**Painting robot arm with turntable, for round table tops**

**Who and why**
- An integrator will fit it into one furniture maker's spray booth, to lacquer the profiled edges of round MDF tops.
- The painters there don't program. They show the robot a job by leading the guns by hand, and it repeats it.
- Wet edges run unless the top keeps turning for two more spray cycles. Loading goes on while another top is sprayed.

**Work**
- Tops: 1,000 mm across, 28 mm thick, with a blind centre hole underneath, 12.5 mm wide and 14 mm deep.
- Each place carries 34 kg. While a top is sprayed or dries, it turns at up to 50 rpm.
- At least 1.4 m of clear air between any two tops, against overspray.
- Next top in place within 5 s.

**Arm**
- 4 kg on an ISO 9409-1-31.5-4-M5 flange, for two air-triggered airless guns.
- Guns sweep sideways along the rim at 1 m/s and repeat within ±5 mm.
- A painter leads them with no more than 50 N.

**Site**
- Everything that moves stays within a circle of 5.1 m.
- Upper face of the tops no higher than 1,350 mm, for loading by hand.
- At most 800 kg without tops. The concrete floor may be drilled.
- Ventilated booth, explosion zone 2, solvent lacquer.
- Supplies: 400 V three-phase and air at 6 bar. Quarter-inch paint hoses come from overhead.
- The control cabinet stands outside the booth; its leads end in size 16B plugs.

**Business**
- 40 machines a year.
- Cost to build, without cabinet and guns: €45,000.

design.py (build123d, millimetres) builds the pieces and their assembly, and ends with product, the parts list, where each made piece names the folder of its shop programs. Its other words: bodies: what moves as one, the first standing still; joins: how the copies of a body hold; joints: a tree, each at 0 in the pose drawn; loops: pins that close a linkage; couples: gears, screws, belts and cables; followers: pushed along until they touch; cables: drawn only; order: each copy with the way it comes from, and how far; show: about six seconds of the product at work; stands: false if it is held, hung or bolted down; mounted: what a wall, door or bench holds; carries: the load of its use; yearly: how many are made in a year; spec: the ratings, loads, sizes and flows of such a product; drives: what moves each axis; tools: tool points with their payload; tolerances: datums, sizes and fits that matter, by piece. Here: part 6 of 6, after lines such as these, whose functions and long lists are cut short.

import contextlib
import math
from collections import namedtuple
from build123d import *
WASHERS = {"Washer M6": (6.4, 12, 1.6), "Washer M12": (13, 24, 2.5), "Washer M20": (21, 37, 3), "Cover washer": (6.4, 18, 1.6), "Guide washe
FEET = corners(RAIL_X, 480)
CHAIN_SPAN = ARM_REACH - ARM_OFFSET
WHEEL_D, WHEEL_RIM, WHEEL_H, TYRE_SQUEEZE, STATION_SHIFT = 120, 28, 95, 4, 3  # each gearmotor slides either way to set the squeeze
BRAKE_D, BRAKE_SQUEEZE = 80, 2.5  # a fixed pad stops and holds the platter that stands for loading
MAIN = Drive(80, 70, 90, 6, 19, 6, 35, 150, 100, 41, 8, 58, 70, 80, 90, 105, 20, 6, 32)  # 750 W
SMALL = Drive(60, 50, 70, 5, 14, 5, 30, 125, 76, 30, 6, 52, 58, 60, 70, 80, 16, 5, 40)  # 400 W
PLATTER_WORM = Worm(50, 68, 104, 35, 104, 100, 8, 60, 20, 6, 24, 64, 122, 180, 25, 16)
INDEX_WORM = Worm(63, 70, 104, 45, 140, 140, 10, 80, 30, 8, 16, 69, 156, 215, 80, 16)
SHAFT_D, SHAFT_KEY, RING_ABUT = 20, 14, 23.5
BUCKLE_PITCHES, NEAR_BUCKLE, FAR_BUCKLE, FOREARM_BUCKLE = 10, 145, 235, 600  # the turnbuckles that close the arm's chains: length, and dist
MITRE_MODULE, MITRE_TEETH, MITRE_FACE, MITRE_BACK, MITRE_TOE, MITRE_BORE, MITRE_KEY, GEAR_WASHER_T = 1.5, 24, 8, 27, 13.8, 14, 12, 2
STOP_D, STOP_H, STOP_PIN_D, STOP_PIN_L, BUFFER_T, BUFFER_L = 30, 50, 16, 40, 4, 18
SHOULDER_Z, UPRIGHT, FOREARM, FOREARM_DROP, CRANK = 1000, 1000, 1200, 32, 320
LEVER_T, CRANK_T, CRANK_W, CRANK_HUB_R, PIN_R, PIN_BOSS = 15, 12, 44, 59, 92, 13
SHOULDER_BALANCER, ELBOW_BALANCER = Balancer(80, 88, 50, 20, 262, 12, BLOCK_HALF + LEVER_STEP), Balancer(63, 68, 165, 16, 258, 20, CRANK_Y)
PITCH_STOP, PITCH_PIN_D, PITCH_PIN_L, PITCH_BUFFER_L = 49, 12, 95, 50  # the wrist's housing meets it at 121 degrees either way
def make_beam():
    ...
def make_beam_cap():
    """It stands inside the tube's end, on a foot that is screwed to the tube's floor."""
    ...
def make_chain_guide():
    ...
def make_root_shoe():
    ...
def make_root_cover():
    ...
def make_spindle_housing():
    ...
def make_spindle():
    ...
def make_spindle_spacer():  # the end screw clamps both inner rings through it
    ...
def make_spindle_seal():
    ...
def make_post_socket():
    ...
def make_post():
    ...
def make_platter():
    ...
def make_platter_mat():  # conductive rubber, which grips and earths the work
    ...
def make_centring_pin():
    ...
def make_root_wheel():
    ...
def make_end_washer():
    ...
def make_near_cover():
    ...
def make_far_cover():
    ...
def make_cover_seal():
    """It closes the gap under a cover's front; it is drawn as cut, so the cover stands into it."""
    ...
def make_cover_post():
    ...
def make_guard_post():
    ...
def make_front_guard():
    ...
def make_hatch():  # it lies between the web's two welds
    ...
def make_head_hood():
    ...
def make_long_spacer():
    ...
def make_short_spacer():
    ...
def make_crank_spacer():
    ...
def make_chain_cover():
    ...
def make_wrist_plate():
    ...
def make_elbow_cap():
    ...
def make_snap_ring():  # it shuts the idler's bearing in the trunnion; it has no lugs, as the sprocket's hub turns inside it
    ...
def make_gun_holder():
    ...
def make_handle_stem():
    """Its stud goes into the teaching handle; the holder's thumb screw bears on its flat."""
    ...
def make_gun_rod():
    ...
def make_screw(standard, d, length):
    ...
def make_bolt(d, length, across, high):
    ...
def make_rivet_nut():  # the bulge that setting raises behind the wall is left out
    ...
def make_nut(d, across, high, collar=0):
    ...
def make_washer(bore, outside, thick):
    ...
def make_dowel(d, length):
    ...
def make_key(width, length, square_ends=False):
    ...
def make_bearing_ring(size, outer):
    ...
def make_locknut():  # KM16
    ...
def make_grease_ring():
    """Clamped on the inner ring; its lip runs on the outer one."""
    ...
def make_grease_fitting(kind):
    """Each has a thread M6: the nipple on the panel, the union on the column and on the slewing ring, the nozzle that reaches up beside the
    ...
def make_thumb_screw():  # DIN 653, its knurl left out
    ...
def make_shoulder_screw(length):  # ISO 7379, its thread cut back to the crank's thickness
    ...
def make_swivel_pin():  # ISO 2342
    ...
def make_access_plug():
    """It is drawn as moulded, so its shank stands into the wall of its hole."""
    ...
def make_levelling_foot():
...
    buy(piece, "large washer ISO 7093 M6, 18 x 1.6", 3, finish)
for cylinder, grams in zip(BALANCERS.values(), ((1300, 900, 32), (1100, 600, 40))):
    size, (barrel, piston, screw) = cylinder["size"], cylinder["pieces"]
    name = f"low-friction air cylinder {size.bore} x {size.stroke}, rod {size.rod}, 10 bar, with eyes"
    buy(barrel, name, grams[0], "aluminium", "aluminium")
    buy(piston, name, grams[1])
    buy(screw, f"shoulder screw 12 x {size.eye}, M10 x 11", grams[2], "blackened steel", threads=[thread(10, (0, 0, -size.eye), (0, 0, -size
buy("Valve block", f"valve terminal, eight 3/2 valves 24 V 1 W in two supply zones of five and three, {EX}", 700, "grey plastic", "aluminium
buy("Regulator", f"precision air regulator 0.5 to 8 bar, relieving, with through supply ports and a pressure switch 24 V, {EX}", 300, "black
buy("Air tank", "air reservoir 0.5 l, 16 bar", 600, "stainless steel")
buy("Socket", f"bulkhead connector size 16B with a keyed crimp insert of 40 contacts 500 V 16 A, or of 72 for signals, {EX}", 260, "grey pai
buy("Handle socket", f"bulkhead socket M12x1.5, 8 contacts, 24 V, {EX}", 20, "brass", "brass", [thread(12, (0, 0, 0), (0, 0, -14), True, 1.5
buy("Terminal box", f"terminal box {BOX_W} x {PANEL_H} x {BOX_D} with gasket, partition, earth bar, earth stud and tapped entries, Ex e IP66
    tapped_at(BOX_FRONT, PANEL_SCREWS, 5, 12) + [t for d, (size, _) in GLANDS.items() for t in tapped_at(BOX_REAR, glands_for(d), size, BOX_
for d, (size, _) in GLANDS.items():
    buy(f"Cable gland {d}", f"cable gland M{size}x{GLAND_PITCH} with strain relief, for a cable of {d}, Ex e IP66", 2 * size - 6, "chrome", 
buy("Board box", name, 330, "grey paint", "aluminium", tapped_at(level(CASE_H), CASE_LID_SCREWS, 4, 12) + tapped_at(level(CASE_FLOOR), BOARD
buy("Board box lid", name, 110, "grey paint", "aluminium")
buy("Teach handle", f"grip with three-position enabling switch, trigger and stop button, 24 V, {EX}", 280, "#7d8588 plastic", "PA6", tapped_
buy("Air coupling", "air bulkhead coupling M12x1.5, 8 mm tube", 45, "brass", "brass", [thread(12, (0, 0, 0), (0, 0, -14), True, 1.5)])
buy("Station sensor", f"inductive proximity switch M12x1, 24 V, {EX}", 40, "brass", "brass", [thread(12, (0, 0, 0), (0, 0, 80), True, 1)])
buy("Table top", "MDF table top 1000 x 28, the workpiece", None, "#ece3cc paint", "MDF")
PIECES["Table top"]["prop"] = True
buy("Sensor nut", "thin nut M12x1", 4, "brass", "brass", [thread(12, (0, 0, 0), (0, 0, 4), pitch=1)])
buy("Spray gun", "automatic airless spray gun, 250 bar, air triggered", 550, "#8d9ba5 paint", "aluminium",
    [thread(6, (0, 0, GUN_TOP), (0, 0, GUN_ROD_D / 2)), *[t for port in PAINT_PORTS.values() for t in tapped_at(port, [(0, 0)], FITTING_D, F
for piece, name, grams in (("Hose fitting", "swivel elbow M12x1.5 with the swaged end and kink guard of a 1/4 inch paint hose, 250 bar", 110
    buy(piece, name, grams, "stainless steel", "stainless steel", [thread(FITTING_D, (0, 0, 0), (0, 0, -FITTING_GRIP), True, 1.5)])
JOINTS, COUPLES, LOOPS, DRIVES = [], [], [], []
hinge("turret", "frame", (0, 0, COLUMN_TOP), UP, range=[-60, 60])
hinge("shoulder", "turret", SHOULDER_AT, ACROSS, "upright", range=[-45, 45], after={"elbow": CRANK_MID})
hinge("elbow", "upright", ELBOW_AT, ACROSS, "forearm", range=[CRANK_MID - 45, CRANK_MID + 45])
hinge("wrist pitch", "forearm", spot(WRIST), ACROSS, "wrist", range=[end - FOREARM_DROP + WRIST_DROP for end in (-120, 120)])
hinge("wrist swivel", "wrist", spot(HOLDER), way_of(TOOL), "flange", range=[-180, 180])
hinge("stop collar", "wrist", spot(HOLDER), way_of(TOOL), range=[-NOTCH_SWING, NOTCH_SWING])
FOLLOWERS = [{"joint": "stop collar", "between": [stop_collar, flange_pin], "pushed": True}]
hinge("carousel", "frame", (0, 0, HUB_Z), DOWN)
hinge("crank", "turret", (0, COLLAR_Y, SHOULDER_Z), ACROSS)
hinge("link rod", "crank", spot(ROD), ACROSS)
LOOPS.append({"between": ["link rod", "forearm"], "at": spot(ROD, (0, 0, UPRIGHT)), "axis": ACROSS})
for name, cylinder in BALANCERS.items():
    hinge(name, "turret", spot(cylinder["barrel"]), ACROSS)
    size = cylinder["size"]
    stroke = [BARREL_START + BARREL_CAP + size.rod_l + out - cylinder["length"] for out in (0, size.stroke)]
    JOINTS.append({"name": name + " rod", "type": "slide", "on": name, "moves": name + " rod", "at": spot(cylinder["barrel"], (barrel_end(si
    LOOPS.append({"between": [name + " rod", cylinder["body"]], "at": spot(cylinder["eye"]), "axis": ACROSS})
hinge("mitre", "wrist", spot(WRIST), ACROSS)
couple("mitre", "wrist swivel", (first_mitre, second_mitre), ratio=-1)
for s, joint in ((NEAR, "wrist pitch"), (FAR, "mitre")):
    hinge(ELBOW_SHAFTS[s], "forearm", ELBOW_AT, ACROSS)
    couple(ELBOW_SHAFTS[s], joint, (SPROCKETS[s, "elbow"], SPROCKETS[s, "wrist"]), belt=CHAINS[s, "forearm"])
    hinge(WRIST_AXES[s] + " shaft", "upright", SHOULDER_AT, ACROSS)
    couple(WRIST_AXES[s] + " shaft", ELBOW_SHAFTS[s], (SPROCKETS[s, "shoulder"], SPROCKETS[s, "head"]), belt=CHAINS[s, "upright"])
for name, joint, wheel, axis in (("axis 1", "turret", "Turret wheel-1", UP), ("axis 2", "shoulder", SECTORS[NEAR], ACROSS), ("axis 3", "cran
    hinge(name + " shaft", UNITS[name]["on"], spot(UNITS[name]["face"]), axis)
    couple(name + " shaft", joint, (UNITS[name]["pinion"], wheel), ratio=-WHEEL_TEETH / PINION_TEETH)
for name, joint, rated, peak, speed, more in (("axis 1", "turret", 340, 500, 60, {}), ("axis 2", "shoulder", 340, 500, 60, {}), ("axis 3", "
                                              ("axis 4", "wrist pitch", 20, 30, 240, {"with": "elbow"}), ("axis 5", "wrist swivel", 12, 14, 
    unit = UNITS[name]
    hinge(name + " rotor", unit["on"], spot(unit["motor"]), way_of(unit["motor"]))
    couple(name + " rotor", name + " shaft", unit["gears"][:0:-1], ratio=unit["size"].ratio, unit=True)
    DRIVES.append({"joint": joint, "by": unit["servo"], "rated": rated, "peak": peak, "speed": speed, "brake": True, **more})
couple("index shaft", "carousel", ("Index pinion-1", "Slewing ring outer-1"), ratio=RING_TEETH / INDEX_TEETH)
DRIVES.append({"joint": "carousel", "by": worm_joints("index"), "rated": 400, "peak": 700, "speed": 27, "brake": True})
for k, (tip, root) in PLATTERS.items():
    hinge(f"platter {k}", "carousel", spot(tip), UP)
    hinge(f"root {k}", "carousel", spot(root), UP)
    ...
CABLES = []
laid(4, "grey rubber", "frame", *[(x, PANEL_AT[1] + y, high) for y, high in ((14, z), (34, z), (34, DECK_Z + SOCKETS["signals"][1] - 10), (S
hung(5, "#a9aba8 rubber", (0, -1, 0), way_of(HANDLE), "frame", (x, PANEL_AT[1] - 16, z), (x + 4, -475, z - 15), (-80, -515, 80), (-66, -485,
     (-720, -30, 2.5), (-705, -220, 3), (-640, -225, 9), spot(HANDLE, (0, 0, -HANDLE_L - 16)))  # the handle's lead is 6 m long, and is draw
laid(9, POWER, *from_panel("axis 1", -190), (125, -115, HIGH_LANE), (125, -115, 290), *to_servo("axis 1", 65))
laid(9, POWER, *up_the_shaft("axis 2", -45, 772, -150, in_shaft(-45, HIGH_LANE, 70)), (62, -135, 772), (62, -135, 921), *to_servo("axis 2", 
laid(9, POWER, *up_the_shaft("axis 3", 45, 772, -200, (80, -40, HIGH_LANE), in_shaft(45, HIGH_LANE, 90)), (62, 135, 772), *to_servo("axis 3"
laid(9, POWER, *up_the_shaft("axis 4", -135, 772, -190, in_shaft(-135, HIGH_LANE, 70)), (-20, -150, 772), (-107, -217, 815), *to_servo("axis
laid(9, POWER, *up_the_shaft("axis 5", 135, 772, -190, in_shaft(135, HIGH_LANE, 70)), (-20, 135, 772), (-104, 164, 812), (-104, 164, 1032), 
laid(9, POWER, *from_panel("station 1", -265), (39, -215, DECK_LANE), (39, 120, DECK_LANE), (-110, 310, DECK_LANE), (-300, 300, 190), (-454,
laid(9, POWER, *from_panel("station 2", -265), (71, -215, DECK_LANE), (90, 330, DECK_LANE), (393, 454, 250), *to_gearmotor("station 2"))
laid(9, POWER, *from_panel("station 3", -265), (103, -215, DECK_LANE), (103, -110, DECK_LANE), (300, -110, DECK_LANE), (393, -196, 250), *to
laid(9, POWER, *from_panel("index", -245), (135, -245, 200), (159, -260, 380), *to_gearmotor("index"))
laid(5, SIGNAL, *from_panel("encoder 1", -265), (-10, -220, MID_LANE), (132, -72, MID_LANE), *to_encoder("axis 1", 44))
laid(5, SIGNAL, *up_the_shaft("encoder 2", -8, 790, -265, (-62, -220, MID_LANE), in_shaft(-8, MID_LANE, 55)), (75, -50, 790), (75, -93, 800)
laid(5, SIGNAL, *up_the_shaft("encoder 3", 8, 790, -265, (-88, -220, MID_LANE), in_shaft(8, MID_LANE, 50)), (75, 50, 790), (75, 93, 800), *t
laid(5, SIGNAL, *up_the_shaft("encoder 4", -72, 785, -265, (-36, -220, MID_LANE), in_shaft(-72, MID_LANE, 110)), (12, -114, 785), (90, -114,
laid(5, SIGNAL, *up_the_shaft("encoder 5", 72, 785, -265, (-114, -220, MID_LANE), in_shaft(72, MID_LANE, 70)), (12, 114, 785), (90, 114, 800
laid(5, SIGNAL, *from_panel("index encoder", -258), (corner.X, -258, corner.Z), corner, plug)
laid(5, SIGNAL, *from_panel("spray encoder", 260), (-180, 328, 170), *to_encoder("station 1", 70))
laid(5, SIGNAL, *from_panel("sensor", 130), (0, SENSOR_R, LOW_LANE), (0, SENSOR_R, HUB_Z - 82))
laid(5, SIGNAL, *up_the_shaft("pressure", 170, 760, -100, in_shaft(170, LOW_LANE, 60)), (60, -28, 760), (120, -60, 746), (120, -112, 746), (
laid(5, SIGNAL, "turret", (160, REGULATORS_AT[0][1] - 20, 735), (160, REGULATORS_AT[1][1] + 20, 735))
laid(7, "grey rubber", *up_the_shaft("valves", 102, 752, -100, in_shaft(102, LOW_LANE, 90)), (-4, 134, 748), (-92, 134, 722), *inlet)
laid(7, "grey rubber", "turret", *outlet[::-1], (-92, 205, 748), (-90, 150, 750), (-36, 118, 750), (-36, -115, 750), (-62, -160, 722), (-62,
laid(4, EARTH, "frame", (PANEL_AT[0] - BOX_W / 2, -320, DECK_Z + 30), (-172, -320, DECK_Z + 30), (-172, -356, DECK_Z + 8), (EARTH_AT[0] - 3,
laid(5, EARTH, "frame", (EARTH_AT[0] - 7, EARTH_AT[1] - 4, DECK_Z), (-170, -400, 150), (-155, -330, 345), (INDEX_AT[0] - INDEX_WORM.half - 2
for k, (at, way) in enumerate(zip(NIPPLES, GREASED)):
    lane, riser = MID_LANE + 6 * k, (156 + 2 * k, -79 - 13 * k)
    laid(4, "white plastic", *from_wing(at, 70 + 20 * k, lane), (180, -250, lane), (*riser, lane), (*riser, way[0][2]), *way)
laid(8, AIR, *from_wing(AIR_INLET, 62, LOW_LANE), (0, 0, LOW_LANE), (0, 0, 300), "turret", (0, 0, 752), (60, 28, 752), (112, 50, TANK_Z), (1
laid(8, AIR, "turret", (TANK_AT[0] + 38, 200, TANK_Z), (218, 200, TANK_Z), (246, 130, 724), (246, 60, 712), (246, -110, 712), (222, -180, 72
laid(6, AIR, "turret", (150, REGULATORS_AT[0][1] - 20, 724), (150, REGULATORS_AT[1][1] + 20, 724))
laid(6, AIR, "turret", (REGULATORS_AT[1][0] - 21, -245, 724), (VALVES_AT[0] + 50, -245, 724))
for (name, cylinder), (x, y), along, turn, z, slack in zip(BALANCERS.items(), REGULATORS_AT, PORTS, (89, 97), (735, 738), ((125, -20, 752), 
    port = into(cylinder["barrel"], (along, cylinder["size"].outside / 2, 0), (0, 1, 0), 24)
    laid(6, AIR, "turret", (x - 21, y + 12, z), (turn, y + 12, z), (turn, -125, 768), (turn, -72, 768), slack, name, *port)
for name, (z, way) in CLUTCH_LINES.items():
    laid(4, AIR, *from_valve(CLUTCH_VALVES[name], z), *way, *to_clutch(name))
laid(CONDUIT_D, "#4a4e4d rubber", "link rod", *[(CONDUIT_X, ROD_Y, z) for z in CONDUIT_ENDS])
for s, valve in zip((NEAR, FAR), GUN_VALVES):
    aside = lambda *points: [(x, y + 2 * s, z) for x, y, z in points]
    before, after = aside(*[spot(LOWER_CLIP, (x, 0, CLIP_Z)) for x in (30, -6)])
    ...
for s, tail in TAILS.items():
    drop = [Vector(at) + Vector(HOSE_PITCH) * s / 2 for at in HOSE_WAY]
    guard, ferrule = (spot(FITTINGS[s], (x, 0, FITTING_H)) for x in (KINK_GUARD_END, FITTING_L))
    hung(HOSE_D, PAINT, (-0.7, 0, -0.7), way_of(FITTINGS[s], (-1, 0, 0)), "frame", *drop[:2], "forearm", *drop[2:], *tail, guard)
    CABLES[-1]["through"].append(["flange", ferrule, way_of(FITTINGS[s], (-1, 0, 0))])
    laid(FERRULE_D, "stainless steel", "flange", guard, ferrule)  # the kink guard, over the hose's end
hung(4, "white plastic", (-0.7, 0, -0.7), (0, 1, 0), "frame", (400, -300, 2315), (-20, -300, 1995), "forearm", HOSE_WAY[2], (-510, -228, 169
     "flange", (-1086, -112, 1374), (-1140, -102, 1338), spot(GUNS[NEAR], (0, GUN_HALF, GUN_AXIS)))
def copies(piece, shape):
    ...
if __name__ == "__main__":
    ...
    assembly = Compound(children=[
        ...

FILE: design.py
        *copies("Long spacer", make_long_spacer()),  # Long spacer
        *copies("Short spacer", make_short_spacer()),  # Short spacer
        *copies("Crank spacer", make_crank_spacer()),  # Crank spacer
        *copies("Chain cover", make_chain_cover()),  # Chain cover
        *copies("Wrist plate", make_wrist_plate()),  # Wrist plate
        *copies("Elbow cap", make_elbow_cap()),  # Elbow cap
        *copies("Head hood", make_head_hood()),  # Head hood
        *copies("Hatch", make_hatch()),  # Hatch
        *copies("Gun holder", make_gun_holder()),  # Gun holder
        *copies("Gun rod", make_gun_rod()),  # Gun rod
        *copies("Handle stem", make_handle_stem()),  # Handle stem
        *copies("Guard post", make_guard_post()),  # Guard post
        *copies("Front guard", make_front_guard()),  # Front guard
        *copies("Cover post", make_cover_post()),  # Cover post
        *copies("Near cover", make_near_cover()),  # Near cover
        *copies("Far cover", make_far_cover()),  # Far cover
        *copies("Cover seal", make_cover_seal()),  # Cover seal
        *copies("Beam", make_beam()),  # Beam
        *copies("Beam cap", make_beam_cap()),  # Beam cap
        *copies("Chain guide", make_chain_guide()),  # Chain guide
        *copies("Root shoe", make_root_shoe()),  # Root shoe
        *copies("Spindle housing", make_spindle_housing()),  # Spindle housing
        *copies("Spindle", make_spindle()),  # Spindle
        *copies("Spindle spacer", make_spindle_spacer()),  # Spindle spacer
        *copies("Root wheel", make_root_wheel()),  # Root wheel
        *copies("Spindle seal", make_spindle_seal()),  # Spindle seal
        *copies("End washer", make_end_washer()),  # End washer
        *copies("Post socket", make_post_socket()),  # Post socket
        *copies("Root cover", make_root_cover()),  # Root cover
        *copies("Post", make_post()),  # Post
        *copies("Platter", make_platter()),  # Platter
        *copies("Centring pin", make_centring_pin()),  # Centring pin
        *copies("Platter mat", make_platter_mat()),  # Platter mat
        *copies("Levelling foot", make_levelling_foot()),  # Levelling foot
        *copies("Nut M20", make_nut(20, 30, 18)),  # Nut M20
        *copies("Socket", make_socket()),  # Socket
        *copies("Terminal box", make_terminal_box()),  # Terminal box
        *copies("Cable gland 5", make_gland(5)),  # Cable gland 5
        *copies("Cable gland 7", make_gland(7)),  # Cable gland 7
        *copies("Cable gland 9", make_gland(9)),  # Cable gland 9
        *copies("Handle socket", make_handle_socket()),  # Handle socket
        *copies("Grease nipple", make_grease_fitting("nipple")),  # Grease nipple
        *copies("Grease union", make_grease_fitting("union")),  # Grease union
        *copies("Grease nozzle", make_grease_fitting("nozzle")),  # Grease nozzle
        *copies("Air coupling", make_air_coupling()),  # Air coupling
        *copies("Coupling nut", make_nut(12, 18, 6)),  # Coupling nut
        *copies("Washer M6", make_washer(*WASHERS["Washer M6"])),  # Washer M6
        *copies("Washer M12", make_washer(*WASHERS["Washer M12"])),  # Washer M12
        *copies("Washer M20", make_washer(*WASHERS["Washer M20"])),  # Washer M20
        *copies("Main clutch case", make_clutch_case(MAIN)),  # Main clutch case
        *copies("Main clutch output", make_clutch_output(MAIN)),  # Main clutch output
        *copies("Main clutch input", make_clutch_input(MAIN)),  # Main clutch input
        *copies("Inline gearbox case", make_gearbox_case(MAIN, inline=True)),  # Inline gearbox case
        *copies("Inline gearbox output", make_gearbox_output(MAIN, inline=True)),  # Inline gearbox output
        *copies("Inline gearbox input", make_gearbox_input(MAIN, inline=True)),  # Inline gearbox input
        *copies("Main servo case", make_servo_case(MAIN)),  # Main servo case
        *copies("Main servo rotor", make_servo_rotor(MAIN)),  # Main servo rotor
        *copies("Encoder case", make_encoder_case()),  # Encoder case
        *copies("Encoder hub", make_encoder_hub()),  # Encoder hub
        *copies("Key 6x6x28", make_key(6, 28)),  # Key 6x6x28
        *copies("Bearing 4903 outer", make_bearing_ring("4903", outer=True)),  # Bearing 4903 outer
        *copies("Bearing 4903 inner", make_bearing_ring("4903", outer=False)),  # Bearing 4903 inner
        *copies("Bearing 32016 outer", make_bearing_ring("32016", outer=True)),  # Bearing 32016 outer
        *copies("Bearing 32016 inner", make_bearing_ring("32016", outer=False)),  # Bearing 32016 inner
        *copies("Key 14x9x45", make_key(14, 45)),  # Key 14x9x45
        *copies("Locknut", make_locknut()),  # Locknut
        *copies("Grease ring", make_grease_ring()),  # Grease ring
        *copies("Turret buffer", make_buffer(STOP_D)),  # Turret buffer
        *copies("Platter gearmotor case", make_worm_case(PLATTER_WORM)),  # Platter gearmotor case
        *copies("Platter gearmotor rotor", make_worm_rotor(PLATTER_WORM)),  # Platter gearmotor rotor
        *copies("Platter gearmotor output", make_worm_output(PLATTER_WORM)),  # Platter gearmotor output
        *copies("Clamping washer M8", make_washer(*WASHERS["Clamping washer M8"])),  # Clamping washer M8
        *copies("Drive wheel", make_drive_wheel()),  # Drive wheel
        *copies("Drive tyre", make_drive_tyre()),  # Drive tyre
        *copies("Carousel gearmotor case", make_worm_case(INDEX_WORM)),  # Carousel gearmotor case
        *copies("Carousel gearmotor rotor", make_worm_rotor(INDEX_WORM)),  # Carousel gearmotor rotor
        *copies("Carousel gearmotor output", make_worm_output(INDEX_WORM)),  # Carousel gearmotor output
        *copies("Station sensor", make_sensor()),  # Station sensor
        *copies("Earth brush", make_earth_brush()),  # Earth brush
        *copies("Brake pad", make_washer(STOP_D + 0.05, BRAKE_D, WHEEL_RIM)),  # Brake pad
        *copies("Sensor nut", make_nut(12, 17, 4)),  # Sensor nut
        *copies("Slewing ring inner", make_slewing_inner()),  # Slewing ring inner
        *copies("Slewing ring outer", make_slewing_outer()),  # Slewing ring outer
        *copies("Dowel 8x24", make_dowel(8, 24)),  # Dowel 8x24
        *copies("Access plug", make_access_plug()),  # Access plug
        *copies("Valve block", make_valve_block()),  # Valve block
        *copies("Air tank", make_air_tank()),  # Air tank
        *copies("Regulator", make_regulator()),  # Regulator
        *copies("Board post", make_board_post()),  # Board post
        *copies("Board box", make_board_box()),  # Board box
        *copies("Board box lid", make_board_box_lid()),  # Board box lid
        *copies("Line clip", make_line_clip()),  # Line clip
        *copies("Bearing 6804 outer", make_bearing_ring("6804", outer=True)),  # Bearing 6804 outer
        *copies("Bearing 6804 inner", make_bearing_ring("6804", outer=False)),  # Bearing 6804 inner
        *copies("Key 6x6x14", make_key(6, SHAFT_KEY, square_ends=True)),  # Key 6x6x14
        *copies("Dowel 10x50", make_dowel(10, 50)),  # Dowel 10x50
        *copies("Bearing 5013 outer", make_bearing_ring("5013", outer=True)),  # Bearing 5013 outer

        *copies("Bearing 5013 inner", make_bearing_ring("5013", outer=False)),  # Bearing 5013 inner
        *copies("Dowel 10x30", make_dowel(10, 30)),  # Dowel 10x30
        *copies("Bearing 6008 outer", make_bearing_ring("6008", outer=True)),  # Bearing 6008 outer
        *copies("Bearing 6008 inner", make_bearing_ring("6008", outer=False)),  # Bearing 6008 inner
        *copies("Dowel 16x40", make_dowel(16, 40)),  # Dowel 16x40
        *copies("Arm buffer", make_buffer(STOP_PIN_D)),  # Arm buffer
        *copies("Dowel 16x32", make_dowel(16, 32)),  # Dowel 16x32
        *copies("Elbow buffer", make_buffer(STOP_PIN_D, CRANK_T)),  # Elbow buffer
        *copies("Dowel 12x95", make_dowel(12, 95)),  # Dowel 12x95
        *copies("Wrist buffer", make_buffer(PITCH_PIN_D, PITCH_BUFFER_L)),  # Wrist buffer
        *copies("Main gearbox case", make_gearbox_case(MAIN)),  # Main gearbox case
        *copies("Main gearbox output", make_gearbox_output(MAIN)),  # Main gearbox output
        *copies("Main gearbox input", make_gearbox_input(MAIN)),  # Main gearbox input
        *copies("Wrist clutch case", make_clutch_case(SMALL)),  # Wrist clutch case
        *copies("Wrist clutch output", make_clutch_output(SMALL)),  # Wrist clutch output
        *copies("Wrist clutch input", make_clutch_input(SMALL)),  # Wrist clutch input
        *copies("Wrist gearbox case", make_gearbox_case(SMALL)),  # Wrist gearbox case
        *copies("Wrist gearbox output", make_gearbox_output(SMALL)),  # Wrist gearbox output
        *copies("Wrist gearbox input", make_gearbox_input(SMALL)),  # Wrist gearbox input
        *copies("Wrist servo case", make_servo_case(SMALL)),  # Wrist servo case
        *copies("Wrist servo rotor", make_servo_rotor(SMALL)),  # Wrist servo rotor
        *copies("Balancer barrel", make_balancer_barrel(ELBOW_BALANCER)),  # Balancer barrel
        *copies("Balancer rod", make_balancer_rod(ELBOW_BALANCER)),  # Balancer rod
        *copies("Shoulder screw", make_shoulder_screw(ELBOW_BALANCER.eye)),  # Shoulder screw
        *copies("Large balancer barrel", make_balancer_barrel(SHOULDER_BALANCER)),  # Large balancer barrel
        *copies("Large balancer rod", make_balancer_rod(SHOULDER_BALANCER)),  # Large balancer rod
        *copies("Short shoulder screw", make_shoulder_screw(SHOULDER_BALANCER.eye)),  # Short shoulder screw
        *copies("Bearing 6910 outer", make_bearing_ring("6910", outer=True)),  # Bearing 6910 outer
        *copies("Bearing 6910 inner", make_bearing_ring("6910", outer=False)),  # Bearing 6910 inner
        *copies("Bearing 3004 outer", make_bearing_ring("3004", outer=True)),  # Bearing 3004 outer
        *copies("Bearing 3004 inner", make_bearing_ring("3004", outer=False)),  # Bearing 3004 inner
        *copies("Snap ring", make_snap_ring()),  # Snap ring
        *copies("Mitre gear", make_mitre_gear()),  # Mitre gear
        *copies("Key 5x5x12", make_key(5, MITRE_KEY, square_ends=True)),  # Key 5x5x12
        *copies("Bearing 6801 outer", make_bearing_ring("6801", outer=True)),  # Bearing 6801 outer
        *copies("Bearing 6801 inner", make_bearing_ring("6801", outer=False)),  # Bearing 6801 inner
        *copies("Thin nut M12", make_nut(12, 18, 6)),  # Thin nut M12
        *copies("Rod end", make_rod_end()),  # Rod end
        *copies("Rod end ball", make_rod_end_ball()),  # Rod end ball
        *copies("Lock nut M12", make_nut(12, 18, 10.8, collar=3.6)),  # Lock nut M12
        *copies("Lock nut M8", make_nut(8, 13, 6.8, collar=2.4)),  # Lock nut M8
        *copies("Lock nut M5", make_nut(5, 8, 4.7, collar=1.5)),  # Lock nut M5
        *copies("Cable tie", make_cable_tie()),  # Cable tie
        *copies("Crank tie", make_crank_tie()),  # Crank tie
        *copies("Hose tie", make_hose_tie()),  # Hose tie
        *copies("Holder tie", make_holder_tie()),  # Holder tie
        *copies("Upright chain", make_chain(UPRIGHT, UPRIGHT - NEAR_BUCKLE)),  # Upright chain
        *copies("Far upright chain", make_chain(UPRIGHT, UPRIGHT - FAR_BUCKLE)),  # Far upright chain
        *copies("Forearm chain", make_chain(FOREARM, FOREARM_BUCKLE)),  # Forearm chain
        *copies("Dowel 5x16", make_dowel(5, 16)),  # Dowel 5x16
        *copies("Dowel 6x16", make_dowel(6, 16)),  # Dowel 6x16
        *copies("Dowel 10x20", make_dowel(10, 20)),  # Dowel 10x20
        *copies("Thumb screw", make_thumb_screw()),  # Thumb screw
        *copies("Swivel pin", make_swivel_pin()),  # Swivel pin
        *copies("Teach handle", make_teach_handle()),  # Teach handle
        *copies("Spray gun", make_spray_gun()),  # Spray gun
        *copies("Hose fitting", make_hose_fitting()),  # Hose fitting
        *copies("Port plug", make_port_plug()),  # Port plug
        *copies("Cover washer", make_washer(*WASHERS["Cover washer"])),  # Cover washer
        *copies("Rivet nut M6", make_rivet_nut()),  # Rivet nut M6
        *copies("Bearing 6005 outer", make_bearing_ring("6005", outer=True)),  # Bearing 6005 outer
        *copies("Bearing 6005 inner", make_bearing_ring("6005", outer=False)),  # Bearing 6005 inner
        *copies("Key 8x7x40", make_key(8, 40)),  # Key 8x7x40
        *copies("Beam chain", make_chain(CHAIN_SPAN)),  # Beam chain
        *copies("Guide post", make_guide_post()),  # Guide post
        *copies("Guide washer", make_washer(*WASHERS["Guide washer"])),  # Guide washer
        *copies("Table top", make_table_top()),  # Table top
        *copies("Cap screw M8x12", make_screw("ISO4762", 8, 12)),  # Cap screw M8x12
        *copies("Cap screw M4x8", make_screw("ISO4762", 4, 8)),  # Cap screw M4x8
        *copies("Cap screw M6x12", make_screw("ISO4762", 6, 12)),  # Cap screw M6x12
        *copies("Cap screw M12x120", make_screw("ISO4762", 12, 120)),  # Cap screw M12x120
        *copies("Cap screw M8x20", make_screw("ISO4762", 8, 20)),  # Cap screw M8x20
        *copies("Cap screw M8x80", make_screw("ISO4762", 8, 80)),  # Cap screw M8x80
        *copies("Cap screw M6x20", make_screw("ISO4762", 6, 20)),  # Cap screw M6x20
        *copies("Cap screw M3x16", make_screw("ISO4762", 3, 16)),  # Cap screw M3x16
        *copies("Set screw M5x6", make_screw("ISO4026", 5, 6)),  # Set screw M5x6
        *copies("Cap screw M8x25", make_screw("ISO4762", 8, 25)),  # Cap screw M8x25
        *copies("Cap screw M4x20", make_screw("ISO4762", 4, 20)),  # Cap screw M4x20
        *copies("Cap screw M12x65", make_screw("ISO4762", 12, 65)),  # Cap screw M12x65
        *copies("Hexagon bolt M8x30", make_bolt(8, 30, 13, 5.3)),  # Hexagon bolt M8x30
        *copies("Hexagon bolt M10x25", make_bolt(10, 25, 16, 6.4)),  # Hexagon bolt M10x25
        *copies("Set screw M6x10", make_screw("ISO4026", 6, 10)),  # Set screw M6x10
        *copies("Cap screw M10x25", make_screw("ISO4762", 10, 25)),  # Cap screw M10x25
        *copies("Cap screw M10x30", make_screw("ISO4762", 10, 30)),  # Cap screw M10x30
        *copies("Cap screw M8x30", make_screw("ISO4762", 8, 30)),  # Cap screw M8x30
        *copies("Cap screw M12x60", make_screw("ISO4762", 12, 60)),  # Cap screw M12x60
        *copies("Set screw M6x12", make_screw("ISO4026", 6, 12)),  # Set screw M6x12
        *copies("Cap screw M10x40", make_screw("ISO4762", 10, 40)),  # Cap screw M10x40
        *copies("Cap screw M10x35", make_screw("ISO4762", 10, 35)),  # Cap screw M10x35
        *copies("Cap screw M5x12", make_screw("ISO4762", 5, 12)),  # Cap screw M5x12
        *copies("Cap screw M3x6", make_screw("ISO4762", 3, 6)),  # Cap screw M3x6
        *copies("Set screw M4x6", make_screw("ISO4026", 4, 6)),  # Set screw M4x6
        *copies("Cap screw M8x40", make_screw("ISO4762", 8, 40)),  # Cap screw M8x40
        *copies("Cap screw M6x100", make_screw("ISO4762", 6, 100)),  # Cap screw M6x100
        *copies("Cap screw M5x20", make_screw("ISO4762", 5, 20)),  # Cap screw M5x20
        *copies("Cap screw M10x50", make_screw("ISO4762", 10, 50)),  # Cap screw M10x50
        *copies("Countersunk screw M4x12", make_screw("ISO10642", 4, 12)),  # Countersunk screw M4x12
        *copies("Button screw M4x8", make_screw("ISO7380", 4, 8)),  # Button screw M4x8
        *copies("Cap screw M4x12", make_screw("ISO4762", 4, 12)),  # Cap screw M4x12
        *copies("Cap screw M6x16", make_screw("ISO4762", 6, 16)),  # Cap screw M6x16
        *copies("Button screw M5x10", make_screw("ISO7380", 5, 10)),  # Button screw M5x10
        *copies("Button screw M3x8", make_screw("ISO7380", 3, 8)),  # Button screw M3x8
        *copies("Button screw M4x6", make_screw("ISO7380", 4, 6)),  # Button screw M4x6
        *copies("Cap screw M5x16", make_screw("ISO4762", 5, 16)),  # Cap screw M5x16
        *copies("Set screw M6x8", make_screw("ISO4026", 6, 8)),  # Set screw M6x8
        *copies("Button screw M6x16", make_screw("ISO7380", 6, 16)),  # Button screw M6x16
        *copies("Cap screw M6x25", make_screw("ISO4762", 6, 25)),  # Cap screw M6x25
        *copies("Cap screw M12x20", make_screw("ISO4762", 12, 20)),  # Cap screw M12x20
        *copies("Cap screw M12x35", make_screw("ISO4762", 12, 35)),  # Cap screw M12x35
        *copies("Cap screw M12x110", make_screw("ISO4762", 12, 110)),  # Cap screw M12x110
        *copies("Cap screw M8x35", make_screw("ISO4762", 8, 35)),  # Cap screw M8x35
        *copies("Cap screw M5x25", make_screw("ISO4762", 5, 25)),  # Cap screw M5x25
        *copies("Button screw M6x12", make_screw("ISO7380", 6, 12)),  # Button screw M6x12
    ])

product = {
    "name": "Five-axis self-learning painting robot on a four-arm carousel",
    "yearly": 40,
    "pieces": PIECES,
    "bodies": BODIES,
    "joins": JOINS,
    "joints": JOINTS,
    "loops": LOOPS,
    "couples": COUPLES,
    "followers": FOLLOWERS,
    "drives": DRIVES,
    "tools": [{"on": tool_flange, "at": spot(HOLDER), "payload_kg": 4}],
    "cables": CABLES,
    "order": STEPS[0],
    "tolerances": {"together": [["Sector", "Crank"], ["Sector", "Balancer lever"], ["Sector", "Shoulder block"], ["Balancer lever", "Shoulder block"]]},
    "carries": [{"on": [f"Platter-{k}"], "newtons": 335} for k in PLATTERS],  # 34 kg on each arm
    "stands": False,  # two tops on one side nearly tip it, so each foot takes an M16 floor anchor; they aren't drawn
    "mounted": [f"Levelling foot-{k + 1}" for k in range(len(FEET))],
    "show": [
        {"move": {"turret": -14, "shoulder": 7, "elbow": -2, "wrist pitch": -18, "platter 1": 150, "platter 2": 150, "platter 3": 150}, "seconds": 1},
        {"move": {"turret": -31, "shoulder": -14, "elbow": 21, "wrist pitch": -22, "wrist swivel": 15, "platter 1": 360, "platter 2": 360, "platter 3": 360}, "seconds": 1.4},
        {"move": {"turret": 30, "shoulder": 12, "elbow": 30, "wrist pitch": -45, "wrist swivel": 90}, "seconds": 1.3},
        {"move": {"carousel": 90}, "seconds": 3.4},
        {"move": {"turret": 0, "shoulder": 0, "elbow": 0, "wrist pitch": 0, "wrist swivel": 0}, "seconds": 1}],
    "spec": {"grams": 700000, "volts": 400},
}
